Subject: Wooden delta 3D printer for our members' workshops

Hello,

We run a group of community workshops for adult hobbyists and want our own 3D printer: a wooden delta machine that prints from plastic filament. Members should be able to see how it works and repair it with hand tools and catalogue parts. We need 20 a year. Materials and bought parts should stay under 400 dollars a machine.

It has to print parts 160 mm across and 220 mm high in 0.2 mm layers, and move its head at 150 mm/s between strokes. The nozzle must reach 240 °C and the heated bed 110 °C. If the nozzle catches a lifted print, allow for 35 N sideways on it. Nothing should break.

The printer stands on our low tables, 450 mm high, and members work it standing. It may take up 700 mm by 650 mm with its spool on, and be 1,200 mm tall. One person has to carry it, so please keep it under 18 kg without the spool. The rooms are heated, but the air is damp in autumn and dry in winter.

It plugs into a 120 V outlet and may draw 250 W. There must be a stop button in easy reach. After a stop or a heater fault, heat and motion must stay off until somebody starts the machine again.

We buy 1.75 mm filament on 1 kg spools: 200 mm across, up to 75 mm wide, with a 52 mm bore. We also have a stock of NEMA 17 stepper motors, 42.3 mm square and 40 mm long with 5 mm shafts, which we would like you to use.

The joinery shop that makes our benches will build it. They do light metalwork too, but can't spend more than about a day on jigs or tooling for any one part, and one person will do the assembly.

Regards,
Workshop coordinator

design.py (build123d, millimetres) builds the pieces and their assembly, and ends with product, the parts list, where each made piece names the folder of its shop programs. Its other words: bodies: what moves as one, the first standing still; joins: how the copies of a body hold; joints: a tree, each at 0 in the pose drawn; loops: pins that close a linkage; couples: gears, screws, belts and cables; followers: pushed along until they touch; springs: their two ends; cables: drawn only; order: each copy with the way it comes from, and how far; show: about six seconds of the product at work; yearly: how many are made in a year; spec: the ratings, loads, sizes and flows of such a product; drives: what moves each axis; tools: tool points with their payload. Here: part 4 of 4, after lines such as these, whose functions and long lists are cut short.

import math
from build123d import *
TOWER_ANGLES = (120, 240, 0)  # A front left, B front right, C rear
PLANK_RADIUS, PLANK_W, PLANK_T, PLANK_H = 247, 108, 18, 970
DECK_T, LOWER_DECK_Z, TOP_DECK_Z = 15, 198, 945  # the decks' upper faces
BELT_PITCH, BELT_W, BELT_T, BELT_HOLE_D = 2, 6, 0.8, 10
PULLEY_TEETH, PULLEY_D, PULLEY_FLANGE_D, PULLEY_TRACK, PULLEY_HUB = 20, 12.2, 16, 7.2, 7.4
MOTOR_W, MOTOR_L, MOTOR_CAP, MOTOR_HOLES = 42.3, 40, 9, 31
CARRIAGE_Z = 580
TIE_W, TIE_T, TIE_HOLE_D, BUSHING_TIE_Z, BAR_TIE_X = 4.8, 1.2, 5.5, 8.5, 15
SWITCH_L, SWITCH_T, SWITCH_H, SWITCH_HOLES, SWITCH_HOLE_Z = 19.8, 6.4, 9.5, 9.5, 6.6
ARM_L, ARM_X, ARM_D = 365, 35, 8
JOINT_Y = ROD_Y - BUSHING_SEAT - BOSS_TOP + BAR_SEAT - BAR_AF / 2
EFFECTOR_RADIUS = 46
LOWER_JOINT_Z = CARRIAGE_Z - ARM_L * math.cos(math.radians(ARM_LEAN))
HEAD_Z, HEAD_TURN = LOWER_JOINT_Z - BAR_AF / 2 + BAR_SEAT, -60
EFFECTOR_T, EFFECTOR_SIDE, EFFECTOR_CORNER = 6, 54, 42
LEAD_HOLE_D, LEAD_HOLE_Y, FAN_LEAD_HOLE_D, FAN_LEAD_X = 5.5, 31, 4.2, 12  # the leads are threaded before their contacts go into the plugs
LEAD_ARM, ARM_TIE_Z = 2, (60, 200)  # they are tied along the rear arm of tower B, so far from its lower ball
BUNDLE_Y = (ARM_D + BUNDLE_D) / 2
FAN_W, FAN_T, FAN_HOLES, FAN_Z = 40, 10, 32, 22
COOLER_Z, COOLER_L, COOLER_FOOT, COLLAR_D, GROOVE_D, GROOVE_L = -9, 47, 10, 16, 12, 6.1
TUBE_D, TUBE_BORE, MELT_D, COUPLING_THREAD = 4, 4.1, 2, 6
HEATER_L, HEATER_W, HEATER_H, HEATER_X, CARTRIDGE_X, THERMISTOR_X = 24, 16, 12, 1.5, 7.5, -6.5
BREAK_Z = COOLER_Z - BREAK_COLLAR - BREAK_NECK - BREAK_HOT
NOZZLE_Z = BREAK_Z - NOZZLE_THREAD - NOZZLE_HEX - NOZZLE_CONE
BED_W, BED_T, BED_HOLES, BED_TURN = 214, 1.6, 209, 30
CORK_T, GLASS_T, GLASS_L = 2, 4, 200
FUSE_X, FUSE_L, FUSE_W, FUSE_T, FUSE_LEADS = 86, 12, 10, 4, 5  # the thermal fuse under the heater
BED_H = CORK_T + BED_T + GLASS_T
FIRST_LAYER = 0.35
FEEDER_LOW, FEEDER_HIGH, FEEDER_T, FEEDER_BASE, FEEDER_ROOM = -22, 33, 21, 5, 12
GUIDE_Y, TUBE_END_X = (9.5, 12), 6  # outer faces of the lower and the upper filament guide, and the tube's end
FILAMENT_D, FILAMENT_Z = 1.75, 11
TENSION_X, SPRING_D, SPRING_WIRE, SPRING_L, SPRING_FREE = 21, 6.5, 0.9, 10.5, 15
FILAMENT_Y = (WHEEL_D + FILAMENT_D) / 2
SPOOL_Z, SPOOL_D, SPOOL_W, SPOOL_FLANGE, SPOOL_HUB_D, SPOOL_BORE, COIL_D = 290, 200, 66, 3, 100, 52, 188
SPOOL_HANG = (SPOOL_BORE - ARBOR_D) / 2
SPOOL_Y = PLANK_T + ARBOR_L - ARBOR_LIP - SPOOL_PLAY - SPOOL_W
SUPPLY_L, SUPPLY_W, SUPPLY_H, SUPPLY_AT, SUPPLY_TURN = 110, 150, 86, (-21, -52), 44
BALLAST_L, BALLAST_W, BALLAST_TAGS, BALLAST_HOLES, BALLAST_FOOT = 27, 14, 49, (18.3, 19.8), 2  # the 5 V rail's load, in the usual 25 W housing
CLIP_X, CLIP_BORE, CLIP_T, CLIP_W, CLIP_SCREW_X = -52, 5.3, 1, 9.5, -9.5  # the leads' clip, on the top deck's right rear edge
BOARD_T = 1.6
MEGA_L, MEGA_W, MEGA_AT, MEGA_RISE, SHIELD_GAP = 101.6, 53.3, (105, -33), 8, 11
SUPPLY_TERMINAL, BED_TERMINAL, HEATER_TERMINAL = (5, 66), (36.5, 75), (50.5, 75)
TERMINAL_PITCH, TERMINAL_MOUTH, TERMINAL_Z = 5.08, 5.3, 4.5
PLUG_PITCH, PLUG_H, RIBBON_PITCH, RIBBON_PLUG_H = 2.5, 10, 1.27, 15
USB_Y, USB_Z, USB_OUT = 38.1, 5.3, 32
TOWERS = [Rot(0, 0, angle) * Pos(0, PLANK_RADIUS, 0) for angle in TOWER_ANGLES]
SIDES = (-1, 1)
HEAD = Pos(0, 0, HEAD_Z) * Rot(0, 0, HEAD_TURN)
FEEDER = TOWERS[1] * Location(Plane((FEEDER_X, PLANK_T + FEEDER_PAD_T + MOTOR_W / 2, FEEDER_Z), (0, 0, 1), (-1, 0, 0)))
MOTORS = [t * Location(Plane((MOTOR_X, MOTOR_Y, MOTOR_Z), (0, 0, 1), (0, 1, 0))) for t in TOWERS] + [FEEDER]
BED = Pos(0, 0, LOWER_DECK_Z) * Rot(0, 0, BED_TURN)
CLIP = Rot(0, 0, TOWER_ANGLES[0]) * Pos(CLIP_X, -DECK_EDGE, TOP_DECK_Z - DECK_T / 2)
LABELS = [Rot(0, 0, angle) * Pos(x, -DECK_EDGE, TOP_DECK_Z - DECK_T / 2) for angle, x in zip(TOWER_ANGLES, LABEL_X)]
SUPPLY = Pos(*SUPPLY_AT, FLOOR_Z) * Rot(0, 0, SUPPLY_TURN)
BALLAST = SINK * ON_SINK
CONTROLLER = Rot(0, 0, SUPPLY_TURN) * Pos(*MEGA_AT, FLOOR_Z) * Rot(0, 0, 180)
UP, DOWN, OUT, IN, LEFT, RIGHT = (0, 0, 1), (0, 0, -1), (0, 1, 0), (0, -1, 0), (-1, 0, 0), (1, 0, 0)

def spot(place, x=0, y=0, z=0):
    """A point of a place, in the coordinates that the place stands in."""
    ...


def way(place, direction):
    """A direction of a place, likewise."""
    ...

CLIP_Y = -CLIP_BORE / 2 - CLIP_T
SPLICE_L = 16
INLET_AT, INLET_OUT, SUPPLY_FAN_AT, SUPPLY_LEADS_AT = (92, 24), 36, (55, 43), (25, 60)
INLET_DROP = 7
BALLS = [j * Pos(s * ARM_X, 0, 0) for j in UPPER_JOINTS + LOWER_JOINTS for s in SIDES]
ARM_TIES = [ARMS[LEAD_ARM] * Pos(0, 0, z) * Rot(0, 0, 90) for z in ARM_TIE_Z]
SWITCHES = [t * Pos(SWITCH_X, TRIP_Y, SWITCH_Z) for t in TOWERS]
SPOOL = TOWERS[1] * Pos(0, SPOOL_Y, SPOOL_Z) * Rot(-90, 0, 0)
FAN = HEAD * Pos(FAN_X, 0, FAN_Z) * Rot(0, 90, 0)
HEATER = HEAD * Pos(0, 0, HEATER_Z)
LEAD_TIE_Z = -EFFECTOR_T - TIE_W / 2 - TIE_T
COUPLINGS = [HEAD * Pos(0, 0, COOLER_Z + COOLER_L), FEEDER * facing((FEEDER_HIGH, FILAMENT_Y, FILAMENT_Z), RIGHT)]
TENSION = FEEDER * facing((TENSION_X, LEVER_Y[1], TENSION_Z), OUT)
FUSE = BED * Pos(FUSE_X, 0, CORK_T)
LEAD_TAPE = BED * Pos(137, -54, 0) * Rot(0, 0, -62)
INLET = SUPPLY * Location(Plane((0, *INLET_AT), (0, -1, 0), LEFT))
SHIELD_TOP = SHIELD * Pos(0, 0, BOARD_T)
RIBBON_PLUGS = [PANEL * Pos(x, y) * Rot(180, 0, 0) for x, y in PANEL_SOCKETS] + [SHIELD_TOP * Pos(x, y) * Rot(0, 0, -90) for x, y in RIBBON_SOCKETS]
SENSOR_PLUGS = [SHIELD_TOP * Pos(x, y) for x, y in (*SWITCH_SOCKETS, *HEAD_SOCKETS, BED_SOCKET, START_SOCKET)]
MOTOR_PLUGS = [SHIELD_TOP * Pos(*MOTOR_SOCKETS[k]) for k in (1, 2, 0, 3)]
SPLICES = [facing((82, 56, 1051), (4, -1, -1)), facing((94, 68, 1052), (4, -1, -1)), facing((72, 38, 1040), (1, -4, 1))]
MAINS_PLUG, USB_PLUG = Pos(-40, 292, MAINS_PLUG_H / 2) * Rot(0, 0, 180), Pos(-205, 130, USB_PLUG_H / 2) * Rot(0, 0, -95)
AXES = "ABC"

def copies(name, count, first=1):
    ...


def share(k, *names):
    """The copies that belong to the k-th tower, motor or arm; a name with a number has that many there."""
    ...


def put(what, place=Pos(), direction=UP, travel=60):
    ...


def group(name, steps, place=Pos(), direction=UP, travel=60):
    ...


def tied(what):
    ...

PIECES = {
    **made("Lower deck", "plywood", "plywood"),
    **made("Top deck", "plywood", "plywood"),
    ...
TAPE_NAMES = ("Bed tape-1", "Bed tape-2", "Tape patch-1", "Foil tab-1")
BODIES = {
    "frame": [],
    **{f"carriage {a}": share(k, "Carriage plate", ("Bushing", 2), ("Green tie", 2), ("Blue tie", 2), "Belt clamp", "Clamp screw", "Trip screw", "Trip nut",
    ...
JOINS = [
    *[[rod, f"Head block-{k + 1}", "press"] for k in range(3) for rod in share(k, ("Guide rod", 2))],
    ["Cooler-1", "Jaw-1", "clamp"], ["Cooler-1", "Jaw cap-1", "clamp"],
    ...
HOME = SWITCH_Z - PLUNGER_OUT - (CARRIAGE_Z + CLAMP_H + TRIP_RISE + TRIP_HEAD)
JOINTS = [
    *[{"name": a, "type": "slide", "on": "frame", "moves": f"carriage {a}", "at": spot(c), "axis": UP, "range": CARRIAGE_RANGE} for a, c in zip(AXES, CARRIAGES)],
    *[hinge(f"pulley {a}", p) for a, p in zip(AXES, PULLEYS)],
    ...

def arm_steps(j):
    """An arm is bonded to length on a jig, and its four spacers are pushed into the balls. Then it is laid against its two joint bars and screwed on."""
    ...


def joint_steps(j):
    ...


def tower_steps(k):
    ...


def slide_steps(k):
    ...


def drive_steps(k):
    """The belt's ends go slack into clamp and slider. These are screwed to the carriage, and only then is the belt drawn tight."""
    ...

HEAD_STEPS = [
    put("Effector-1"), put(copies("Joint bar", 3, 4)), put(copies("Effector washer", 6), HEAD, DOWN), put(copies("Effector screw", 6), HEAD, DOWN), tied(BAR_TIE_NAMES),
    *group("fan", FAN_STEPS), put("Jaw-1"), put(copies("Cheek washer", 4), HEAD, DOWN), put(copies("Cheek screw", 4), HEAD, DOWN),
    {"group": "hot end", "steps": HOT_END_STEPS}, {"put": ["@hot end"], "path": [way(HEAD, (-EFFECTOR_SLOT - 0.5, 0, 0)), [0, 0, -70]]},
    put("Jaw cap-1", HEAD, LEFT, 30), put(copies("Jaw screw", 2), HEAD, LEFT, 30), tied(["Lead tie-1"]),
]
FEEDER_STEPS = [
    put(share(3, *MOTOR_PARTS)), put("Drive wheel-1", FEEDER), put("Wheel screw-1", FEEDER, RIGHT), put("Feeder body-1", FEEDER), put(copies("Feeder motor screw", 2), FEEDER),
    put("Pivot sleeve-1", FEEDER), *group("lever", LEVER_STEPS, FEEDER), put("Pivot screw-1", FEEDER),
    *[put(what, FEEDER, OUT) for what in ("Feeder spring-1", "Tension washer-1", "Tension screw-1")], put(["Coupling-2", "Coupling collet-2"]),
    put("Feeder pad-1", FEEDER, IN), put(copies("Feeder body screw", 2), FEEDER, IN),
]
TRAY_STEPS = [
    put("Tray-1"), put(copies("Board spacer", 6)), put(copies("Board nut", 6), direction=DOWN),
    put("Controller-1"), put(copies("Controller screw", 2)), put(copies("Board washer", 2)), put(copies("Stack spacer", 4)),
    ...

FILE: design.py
ORDER = [
    put("Lower deck-1"),
    *[step for k in range(3) for step in tower_steps(k)],
    *[step for k in range(3) for step in slide_steps(k)],
    *group("top deck", [put("Top deck-1"), put(copies("Tray post", 4)), put(copies("Post screw", 8), direction=DOWN)]),
    *[step for k in range(3) for step in drive_steps(k)],
    *group("bed", [put("Heated bed-1"), put(["Bed thermistor-1", "Thermal fuse-1"], direction=DOWN), put("Cork pad-1", direction=DOWN)], travel=20),
    put("Bed glass-1", travel=20), *[put(strip, travel=20) for strip in [*TAPE_NAMES, "Lead tape-1"]],
    *[step for j in (4, 5) for step in arm_steps(j) + joint_steps(j)],
    *group("head", HEAD_STEPS, direction=IN), *joint_steps(10), *joint_steps(11),
    *[step for j in range(4) for step in arm_steps(j) + joint_steps(j) + joint_steps(j + 6)],
    *group("feeder", FEEDER_STEPS, TOWERS[1], OUT), put(copies("Feeder pad screw", 2), TOWERS[1], OUT),
    {"put": ["Spool-1", "Filament coil-1"], "path": [[0, 0, SPOOL_HANG], way(SPOOL, (0, 0, 100))]},
    *group("tray", TRAY_STEPS), put(copies("Tray screw", 3), travel=100), put("Parts cup-1"),
    *[put(f"Warning label-{k + 1}", place, IN, 20) for k, place in enumerate(LABELS)],
    tied(copies("Arm tie", 2)), put("Lead clip-1", CLIP, IN), put("Clip screw-1", CLIP, IN), put(copies("Splice", 3)), put(["Mains plug-1", "USB plug-1"], travel=30),
]


def nozzle_at(x, y, z):
    """The carriages' places that move the nozzle so far from where it stands."""
    span = PLANK_RADIUS + JOINT_Y - EFFECTOR_RADIUS
    rise = [math.sqrt(ARM_L ** 2 - math.dist(spot(Rot(0, 0, angle), 0, span)[:2], (x, y)) ** 2) for angle in TOWER_ANGLES]
    return {a: round(z + h - CARRIAGE_Z + LOWER_JOINT_Z, 2) for a, h in zip(AXES, rise)}


RING_R, PRINT_Z = 55, LOWER_DECK_Z + BED_H + FIRST_LAYER - HEAD_Z - NOZZLE_Z
RING = [spot(Rot(0, 0, 30 * k), RING_R)[:2] for k in range(13)]
SHOW = [
    {"move": dict.fromkeys(AXES, HOME + 0.6), "seconds": 1.5},
    {"move": nozzle_at(*RING[0], PRINT_Z), "seconds": 1.7},
    *[{"move": {**nozzle_at(x, y, PRINT_Z), "feeder": -25 * k, "spool": 1.5 * k, "fan": 360 * k}, "seconds": 0.25, "steady": True} for k, (x, y) in enumerate(RING) if k],
    {"move": nozzle_at(0, 0, 0), "seconds": 0.7},
]


def port(place, at=(0, 0, 0), direction=UP, across=None, body="frame"):
    """A point that a cable passes in a given direction; across: the step from wire to wire there."""
    return {"body": body, "at": Vector(*spot(place, *at)), "direction": Vector(*way(place, direction)).normalized(), "across": across and Vector(*way(place, across))}


def on_body(body, *at):
    return {"body": body, "at": Vector(*at)}


def wires(d, colours, *route):
    """Wires side by side along ports and free points. Between ports they twist evenly."""
    route = [dict(p) if isinstance(p, dict) else {"body": "frame", "at": Vector(*p)} for p in route]
    for before, p, after in zip(route, route[1:], route[2:]):
        arrive, leave = p["at"] - before["at"], after["at"] - p["at"]
        p.setdefault("direction", (arrive / arrive.length ** 2 + leave / leave.length ** 2).normalized())
    held = [k for k, p in enumerate(route) if p.get("across")]
    for first, last in zip(held, held[1:]):
        carried = [route[first]["across"].normalized()]
        for k in range(first, last):
            was, now = route[k]["direction"], route[k + 1]["direction"]
            carried.append(carried[-1] - (was + now) * carried[-1].dot(now) / (1 + was.dot(now)))
        end = route[last]
        twist = math.degrees(math.atan2(carried[-1].cross(end["across"]).dot(end["direction"]), carried[-1].dot(end["across"])))
        for k in range(1, last - first):
            p = route[first + k]
            p["across"] = carried[k].rotate(Axis((0, 0, 0), p["direction"]), twist * k / (last - first)) * 1.05 * d
    return [{"d": d, "finish": colour + " plastic", "through": [[p["body"], [round(v, 2) for v in p["at"] + (p.get("across") or Vector()) * (k - (len(colours) - 1) / 2)],
                                                                 [round(v, 3) for v in p["direction"]]] for p in route]} for k, colour in enumerate(colours)]


def into_plug(place):
    return port(place, (0, 0, PLUG_H), DOWN, (PLUG_PITCH, 0, 0))


def into_terminal(at, turn, pole=0):
    return port(SHIELD_TOP * Pos(*at) * Rot(0, 0, turn), (pole * TERMINAL_PITCH / 2, TERMINAL_MOUTH, TERMINAL_Z), IN, None if pole else (TERMINAL_PITCH, 0, 0))


def through(place, length, across=None):
    return port(place, across=across), port(place, (0, 0, length), across=across)


def motor_lead(k, colours, *route):
    return wires(1.3, colours, port(MOTORS[k], (MOTOR_W / 2 + 9, 0, MOTOR_CAP / 2 - MOTOR_L), RIGHT, (0, 2, 0)), *route, into_plug(MOTOR_PLUGS[k]))


def switch_lead(k, side, colours, *route):
    """From the common and the normally closed terminal, and out behind the rod on that side."""
    behind_rod = [port(SWITCHES[k], (side * x, -1.3, z), (side, 0, dip), (0, 0, -side * 1.6)) for x, z, dip in ((22, 22, 0), (46, 19, -0.3))]
    return wires(1.5, colours, port(SWITCHES[k], (0, 0, SWITCH_H + 3.5), UP, (16, 0, 0)), *behind_rod, *route, into_plug(SENSOR_PLUGS[k]))


def through_clip(x, y, across):
    return through(CLIP * Pos(x, CLIP_Y + y, -CLIP_W / 2), CLIP_W, across)


def head_lead(row, pitch, *in_clip):
    """One of the three pairs that lie in rows in the ties: up through the lead tie, over the ball joint in a small bow, along the arm, and up to the clip.
    From the upper tie to the clip it is 570 long; the far side of the bed needs 550, and at the top of the print space its loop hangs 55 above the nozzle's tip."""
    arm, y, shift = f"arm {LEAD_ARM + 1}", 1.1 * row, 3 * row
    return [*[port(HEAD, (0, LEAD_HOLE_Y + y, z), UP, (pitch, 0, 0), "head") for z in (LEAD_TIE_Z - TIE_W / 2 - 1, 6)],
            on_body("head", 37, 22 + shift, 284), on_body(arm, 57, 20 + shift, 287), on_body(arm, 70, 8 + shift, 283),
            *[port(tie, (0, BUNDLE_Y + y, s * TIE_W), UP, (pitch, 0, 0), arm) for tie in ARM_TIES for s in SIDES],
            *[on_body(arm, x + shift, depth, z) for x, depth, z in ((138, -20, 450), (134, 4, 446), (118, 26, 452), (105, 26, 505))],
            (146 + shift, 32, 830), *through_clip(*in_clip), (176 + shift, 16, 998)]


def block_lead(x, length, pitch):
    """From the end of a cartridge in the heater block, and round to the lead tie."""
    return [port(HEATER, (x, length / 2, 1.5), OUT, (pitch, 0, 0), "head"), port(HEATER, (x / 5, LEAD_HOLE_Y - 8, -1), (-x, 25, 0), (pitch, 0, 0), "head")]


def fan_lead():
    """Down through a hole of its own, and round to the lead tie."""
    return [port(FAN, (-8, FAN_W / 2, 2), OUT, (0, 0, -1.1), "head"), port(HEAD, (FAN_LEAD_X + 3, LEAD_HOLE_Y, 18), (-1, 1, -5), body="head"),
            *[port(HEAD, (FAN_LEAD_X, LEAD_HOLE_Y, z), DOWN, (-1.1, 0, 0), "head") for z in (2, -EFFECTOR_T - 4)],
            port(HEAD, (FAN_LEAD_X / 2, LEAD_HOLE_Y + 2, -EFFECTOR_T - 13), LEFT, (0, 0, 1.1), "head")]


def ballast_lead(colour, y, z, end, *route):
    """Soldered to the resistor's tag, under a shrunk sleeve."""
    return wires(1.6, [colour], port(SUPPLY, (SUPPLY_L - 1, SUPPLY_LEADS_AT[0] + y, SUPPLY_LEADS_AT[1] + z), RIGHT), *[spot(SUPPLY, *at) for at in route],
                 port(BALLAST, (end * BALLAST_TAGS / 2, 0, BALLAST_W / 2), (-end, 0, 0)))


def supply_lead(colour, y, splice, pole, *route):
    return wires(3, [colour], port(SUPPLY, (SUPPLY_L - 1, SUPPLY_LEADS_AT[0] + y, SUPPLY_LEADS_AT[1] + 2), RIGHT), *through(splice, SPLICE_L), *route, into_terminal(SUPPLY_TERMINAL, 90, pole))


def ribbon(k, *route):
    """From EXP1 to EXP1 or from EXP2 to EXP2; the first wire lies on pin 1 at both ends."""
    return wires(1.2, [GREY] * 10, port(RIBBON_PLUGS[k], (0, -3, RIBBON_PLUG_H - 2), IN, (RIBBON_PITCH, 0, 0)), *route,
                 port(RIBBON_PLUGS[k + 2], (0, 0, RIBBON_PLUG_H), DOWN, (RIBBON_PITCH, 0, 0)))


def start_lead(colour, pole, *route):
    return wires(1.6, [colour], *route, port(SENSOR_PLUGS[6], (pole * PLUG_PITCH / 2, 0, PLUG_H), DOWN))


def bed_leads(*route):
    """One lead starts at the thermal fuse, whose other leg is soldered to the heater's first pad; the other starts at the second pad."""
    pad_z, edge = CORK_T + BED_T + 1.3, BED_W / 2
    legs = [[port(FUSE, (x - FUSE_X, s * FUSE_LEADS / 2, -FUSE_T / 2), RIGHT) for x in (FUSE_X + FUSE_L / 2, edge + 1)] for s in SIDES]
    starts = [[*legs[0], port(BED, (edge + 10, -7, 4), (1, -2, 0.3))], [port(BED, (x, y, pad_z), (1, -0.5, 0)) for x, y in ((edge - 2, 22), (edge + 6, 17))] + [port(BED, (edge + 19, -5, 3), (0, -1, 0))]]
    leads = wires(2.6, [BLACK, BLACK], *route)
    for lead, start in zip(leads, starts):
        lead["through"][:0] = wires(2.6, [BLACK], *start)[0]["through"]
    return leads + wires(1.6, [BLACK], *legs[1], port(BED, (edge + 7, 6, 3), (0, 2, 1)), port(BED, (edge - 3, 10, pad_z - 0.5), LEFT))


BLACK, RED, YELLOW, BLUE, GREEN, PINK, WHITE, GREY = "#1a1a1c", "#b8262c", "#d8be30", "#3050b0", "#2c8a40", "#cdb4dc", "#e4e6f0", "#9a9cac"

# Rails
#   120 V, 2.5 A: three-core cord to the supply's inlet, switch and fuse; its case is earthed there.
#     The supply runs only while its green power-on lead is held at 0 V: by the start button on the power board, and then by two transistors in series.
#     The controller drives one (D18), and the motor rail itself the other. So once the 12 V has gone, only the button brings it back, with or without the USB lead.
#   12 V, 20 A: three yellow and three black leads, each three spliced to one of 2.5 mm2 and drawn as one with it
#     The power board divides it:
#     bed rail, 15 A blade fuse, 10 A; motor rail, 7.5 A blade fuse, 6 A for drivers, hot end, fan and, through a diode, the controller's VIN.
#   5 V, 1.1 A, from the supply: a red and a black lead to the 4.7 ohm ballast resistor, the least load that keeps the 12 V in regulation.
#     The supply's 3.3 V has a regulator of its own and is not used.
#   5 V, 0.2 A: the controller's own regulator, for the drivers' logic, the thermistors and the panel. With 12 V on VIN the controller shuts off the USB lead's 5 V.
# Loads and inputs
#   Motors A, B, C and the feeder, 1.5 A a phase at the crest: an A4988 (2 A) each; four wires and a motor plug (3 A).
#   Bed, 10 A, and hot end, 3.3 A: a MOSFET each (D8, D10); two wires and a screw terminal. The bed has a 133 C thermal fuse in one lead.
#   Fan, 0.1 A: on the motor rail, always on; two wires and a sensor plug.
#   Home switches A, B, C (D2, D15, D19) and thermistors of hot end and bed (A13, A14): two wires and a sensor plug each.
#   Display, knob, buzzer, card slot and stop button: two ribbons. The stop button resets the controller: resistors then disable the four drivers and both
#   heaters, and the supply drops out. Its 12 V is too low to hold it on after 0.2 s, and the controller takes 1 s to boot, so it stays off until start is pressed.
#   A reset by the host does the same. The controller also drops it when a heater runs away, as with a shorted MOSFET.
#   The motors have no brakes or encoders.
CABLES = [
    *wires(6.5, [BLACK], port(INLET, (0, -INLET_DROP, INLET_OUT)), (-150, -28, 1001), (-184, -8, 992), (-182, 50, 962), (-125, 150, 890), (-74, 245, 740), (-48, 288, 600),
           (8, 290, 300), (16, 292, 60), port(MAINS_PLUG, direction=RIGHT)),
    *supply_lead(YELLOW, -3, SPLICES[0], -1, (130, 42, 1025), (159, 28, 1014)),
    *supply_lead(BLACK, 3, SPLICES[1], 1, (140, 50, 1026), (168, 26, 1013)),
    *start_lead(GREEN, -1, port(SUPPLY, (SUPPLY_L - 1, SUPPLY_LEADS_AT[0] - 2, SUPPLY_LEADS_AT[1] - 4), RIGHT), (56, 46, 1033), *through(SPLICES[2], SPLICE_L), (78, -8, 1046), (80, -50, 1038)),
    *start_lead(BLACK, 1, port(SUPPLY, (SUPPLY_L - 1, SUPPLY_LEADS_AT[0], SUPPLY_LEADS_AT[1] + 6), RIGHT), (56, 48, 1055), (74, 30, 1056), (75, -8, 1048), (77, -52, 1038)),
    *wires(4, [WHITE], port(CONTROLLER, (-USB_OUT, USB_Y, MEGA_RISE + BOARD_T + USB_Z), LEFT), (184, 66, 975), (196, 66, 880), (177, 92, 771), (146, 135, 660), (132, 178, 531),
           (100, 230, 430), (62, 280, 325), (-62, 280, 260), (-128, 232, 216), (-186, 190, 150), (-200, 186, 45), port(USB_PLUG, direction=RIGHT)),
    *ribbon(0, (-19, -56, 1032), (-26, -61, 1054), (-16, -62, 1069), (-3, -58, 1058), (6, -52, 1044), (34, -50, 1039)),
    *ribbon(1, (-48, -54, 1036), (-47, -56, 1052), (-31, -62, 1054), (-10, -60, 1039), (18, -46, 1034)),
    *motor_lead(0, [RED, BLUE, RED, YELLOW], (-152, -76, 1015), (-174, -75, 1020), (-200, -67, 1012), (-223, -53, 993), (-238, -35, 966), (-228, -18, 948), (-192, 8, 952),
                (-100, 22, 950), (100, 18, 950), (160, 8, 958), (172, -4, 996), (142, 4, 1027), (94, 12, 1033)),
    *motor_lead(1, [BLACK, GREEN, RED, BLUE], (132, -77, 1018), (108, -42, 1031), (76, -10, 1033)),
    *motor_lead(2, [BLACK, GREEN, RED, BLUE], (18, 159, 1021), (66, 132, 1022), (108, 84, 1022), (100, 38, 1030)),
    *motor_lead(3, [PINK] * 4, (263, -152, 784), (277, -122, 830), (268, -84, 890), (240, -64, 948), (224, -88, 957), (190, -146, 957), (163, -150, 962), (135, -135, 976),
                (106, -104, 1003), (78, -56, 1030), (58, -24, 1034)),
    *switch_lead(0, -1, [PINK, PINK], (-150, -176, 862), (-117, -180, 793), (-79, -180, 728), (-45, -180, 697), (-2, -180, 689), (41, -180, 704), (76, -180, 758),
                 (104, -180, 820), (107, -180, 887), (102, -178, 947), (94, -150, 990), (90, -108, 1015), (91, -76, 1027)),
    *switch_lead(1, 1, [RED, BLACK], (150, -177, 872), (138, -182, 828), (112, -186, 812), (86, -186, 860), (90, -182, 907), (83, -177, 947), (74, -136, 997), (80, -96, 1020), (94, -66, 1027)),
    *switch_lead(2, 1, [WHITE, WHITE], (85, 210, 876), (128, 150, 862), (156, 92, 900), (164, 66, 960), (158, 18, 1018), (119, -38, 1028)),
    *wires(1.6, [RED, RED], *block_lead(CARTRIDGE_X, 20, 2), *head_lead(0, 1.8, 0, 1.7, (1.45, 0, 0)),
           (174, -30, 1012), (150, -62, 1013), into_terminal(HEATER_TERMINAL, 0)),
    *wires(1, [BLACK, BLACK], *block_lead(THERMISTOR_X, 15, 1.1), *head_lead(-1, 1, 0, 1.2, (3.6, 0, 0)),
           (146, -22, 1027), (99, -50, 1030), into_plug(SENSOR_PLUGS[3])),
    *wires(1, [RED, BLACK], *fan_lead(), *head_lead(1, 1, 0, -0.35, (0, 2.1, 0)), (144, -16, 1027), (103, -42, 1029), into_plug(SENSOR_PLUGS[4])),
    *bed_leads(*[port(LEAD_TAPE, (s * 30, 0, 1.5), RIGHT, (0, 2.8, 0)) for s in SIDES], (194, 4, 222), (186, 30, 340), (172, 72, 590), (188, 52, 800),
               *through_clip(0, -0.45, (2.55, 0, 0)), (188, 4, 998), (164, -44, 1011), into_terminal(BED_TERMINAL, 0)),
    *wires(1, [WHITE, WHITE], *[port(BED, (0, 0, z), DOWN, (1.1, 0, 0)) for z in (0, -DECK_T)], (20, 10, 172), (156, 62, 172), (174, 74, 215), (170, 82, 590), (182, 56, 800),
           *through_clip(0, -2.05, (1.2, 0, 0)), (176, 0, 1008), (138, -20, 1028), (108, -37, 1027), into_plug(SENSOR_PLUGS[5])),
    *ballast_lead(RED, 1.5, -5, -1, (128, 30, 50), (133, 42, 37)),
    *ballast_lead(BLACK, 4.5, -2.5, 1, (132, 33, 57), (147, 62, 55), (148, 104, 48), (141, 117, 38)),
    # The PTFE feed tube from the wheel to the nozzle. The filament runs on inside it, and is drawn only up to its mouth
    *wires(TUBE_D, ["#c4ccec"], *[port(COUPLINGS[1], (0, 0, z)) for z in (TUBE_END_X - FEEDER_HIGH, 12)], (282, -120, 799), (270, -88, 823), (236, -38, 833), (183, -5, 834), port(Pos(137, 5, 815), direction=(-4, 0, -3)),
           port(Pos(-24, 5, 560), direction=(-3, 0, -8), body="head"), on_body("head", -18, 2, 439),
           *[port(COUPLINGS[0], (0, 0, z), DOWN, body="head") for z in (46, BREAK_Z - COOLER_Z - COOLER_L)]),
    *wires(TUBE_D + 1, [BLACK], *[port(COUPLINGS[0], (0, 0, z), body="head") for z in (12, 46)]),  # a shrunk sleeve keeps the tube from kinking at the head
    *wires(FILAMENT_D, ["#1450f0"], port(TOWERS[1], (-COIL_D / 2, SPOOL_Y + SPOOL_W / 2, SPOOL_Z + 14), (1, 0, 6)),
           *[port(FEEDER, (x, FILAMENT_Y, FILAMENT_Z), RIGHT) for x in (FEEDER_LOW, TUBE_END_X)]),
    *wires(FILAMENT_D, ["#1450f0"], *[port(SPOOL, ((SPOOL_HUB_D + SPOOL_BORE) / 4, -up, SPOOL_W + out), direction, body="spool")
                                      for up, out, direction in ((0, -6, UP), (20, 10, (0, -5, 1)), (80, 23, (0, -5, 2)))]),  # the coil's inner end
]

RATED_TORQUE, PEAK_TORQUE = 0.24, 0.28  # N m running and holding, from a 0.4 N m motor on microsteps
PITCH_RADIUS = PULLEY_TEETH * BELT_PITCH / 2000 / math.pi  # m
product = {
    "name": "Plywood delta 3D printer",
    "yearly": 20,
    "pieces": PIECES,
    "bodies": BODIES,
    "joins": JOINS,
    "joints": JOINTS,
    "loops": [{"between": [f"arm {j + 1}", "head"], "type": "ball", "at": spot(BALLS[j + 6]), "axis": way(BALLS[j + 6], RIGHT)} for j in range(1, 6)],
    "couples": [
        *[{"follows": f"pulley {a}", "drive": a, "between": share(k, "Belt clamp", "Pulley"), "belt": f"Belt-{k + 1}"} for k, a in enumerate(AXES)],
        *[{"follows": f"idler {a}", "drive": f"pulley {a}", "between": share(k, "Idler outer ring", "Pulley"), "belt": f"Belt-{k + 1}"} for k, a in enumerate(AXES)],
    ],
    "followers": [{"joint": f"switch {a}", "between": share(k, "Switch plunger", "Trip screw"), "toward": -1} for k, a in enumerate(AXES)],
    "springs": [{"copy": "Feeder spring-1", "from": ["lever", spot(TENSION)], "to": ["frame", spot(TENSION, z=SPRING_L)]}],
    "drives": [
        *[{"joint": a, "by": share(k, "Motor stator", "Motor rotor"), "rated": round(RATED_TORQUE / PITCH_RADIUS), "peak": round(PEAK_TORQUE / PITCH_RADIUS),
           "speed": 200, "brake": False} for k, a in enumerate(AXES)],
        {"joint": "feeder", "by": share(3, "Motor stator", "Motor rotor"), "rated": RATED_TORQUE, "peak": PEAK_TORQUE, "speed": 400, "brake": False},
    ],
    "tools": [{"on": "Nozzle-1", "at": spot(HEAD, z=NOZZLE_Z), "payload_kg": 0.1}],
    "cables": CABLES,
    "order": ORDER,
    "show": SHOW,
    "spec": {
        "grams": 15400, "size": [None, None, 1070], "volts": 120, "watts": 250,
        "hot": {"Heater cartridge-1": 240, "Heater block-1": 240, "Nozzle-1": 240, "Cooler-1": 50, "Heated bed-1": 110},
        "mates": [["Motor bracket-1", "NEMA 17"]],
        "loads": [{"on": "Nozzle-1", "newtons": 35, "way": RIGHT}, {"on": "Spool arbor-1", "newtons": 15, "way": DOWN}, {"on": "Tray-1", "newtons": 25, "way": DOWN}],
    },
}
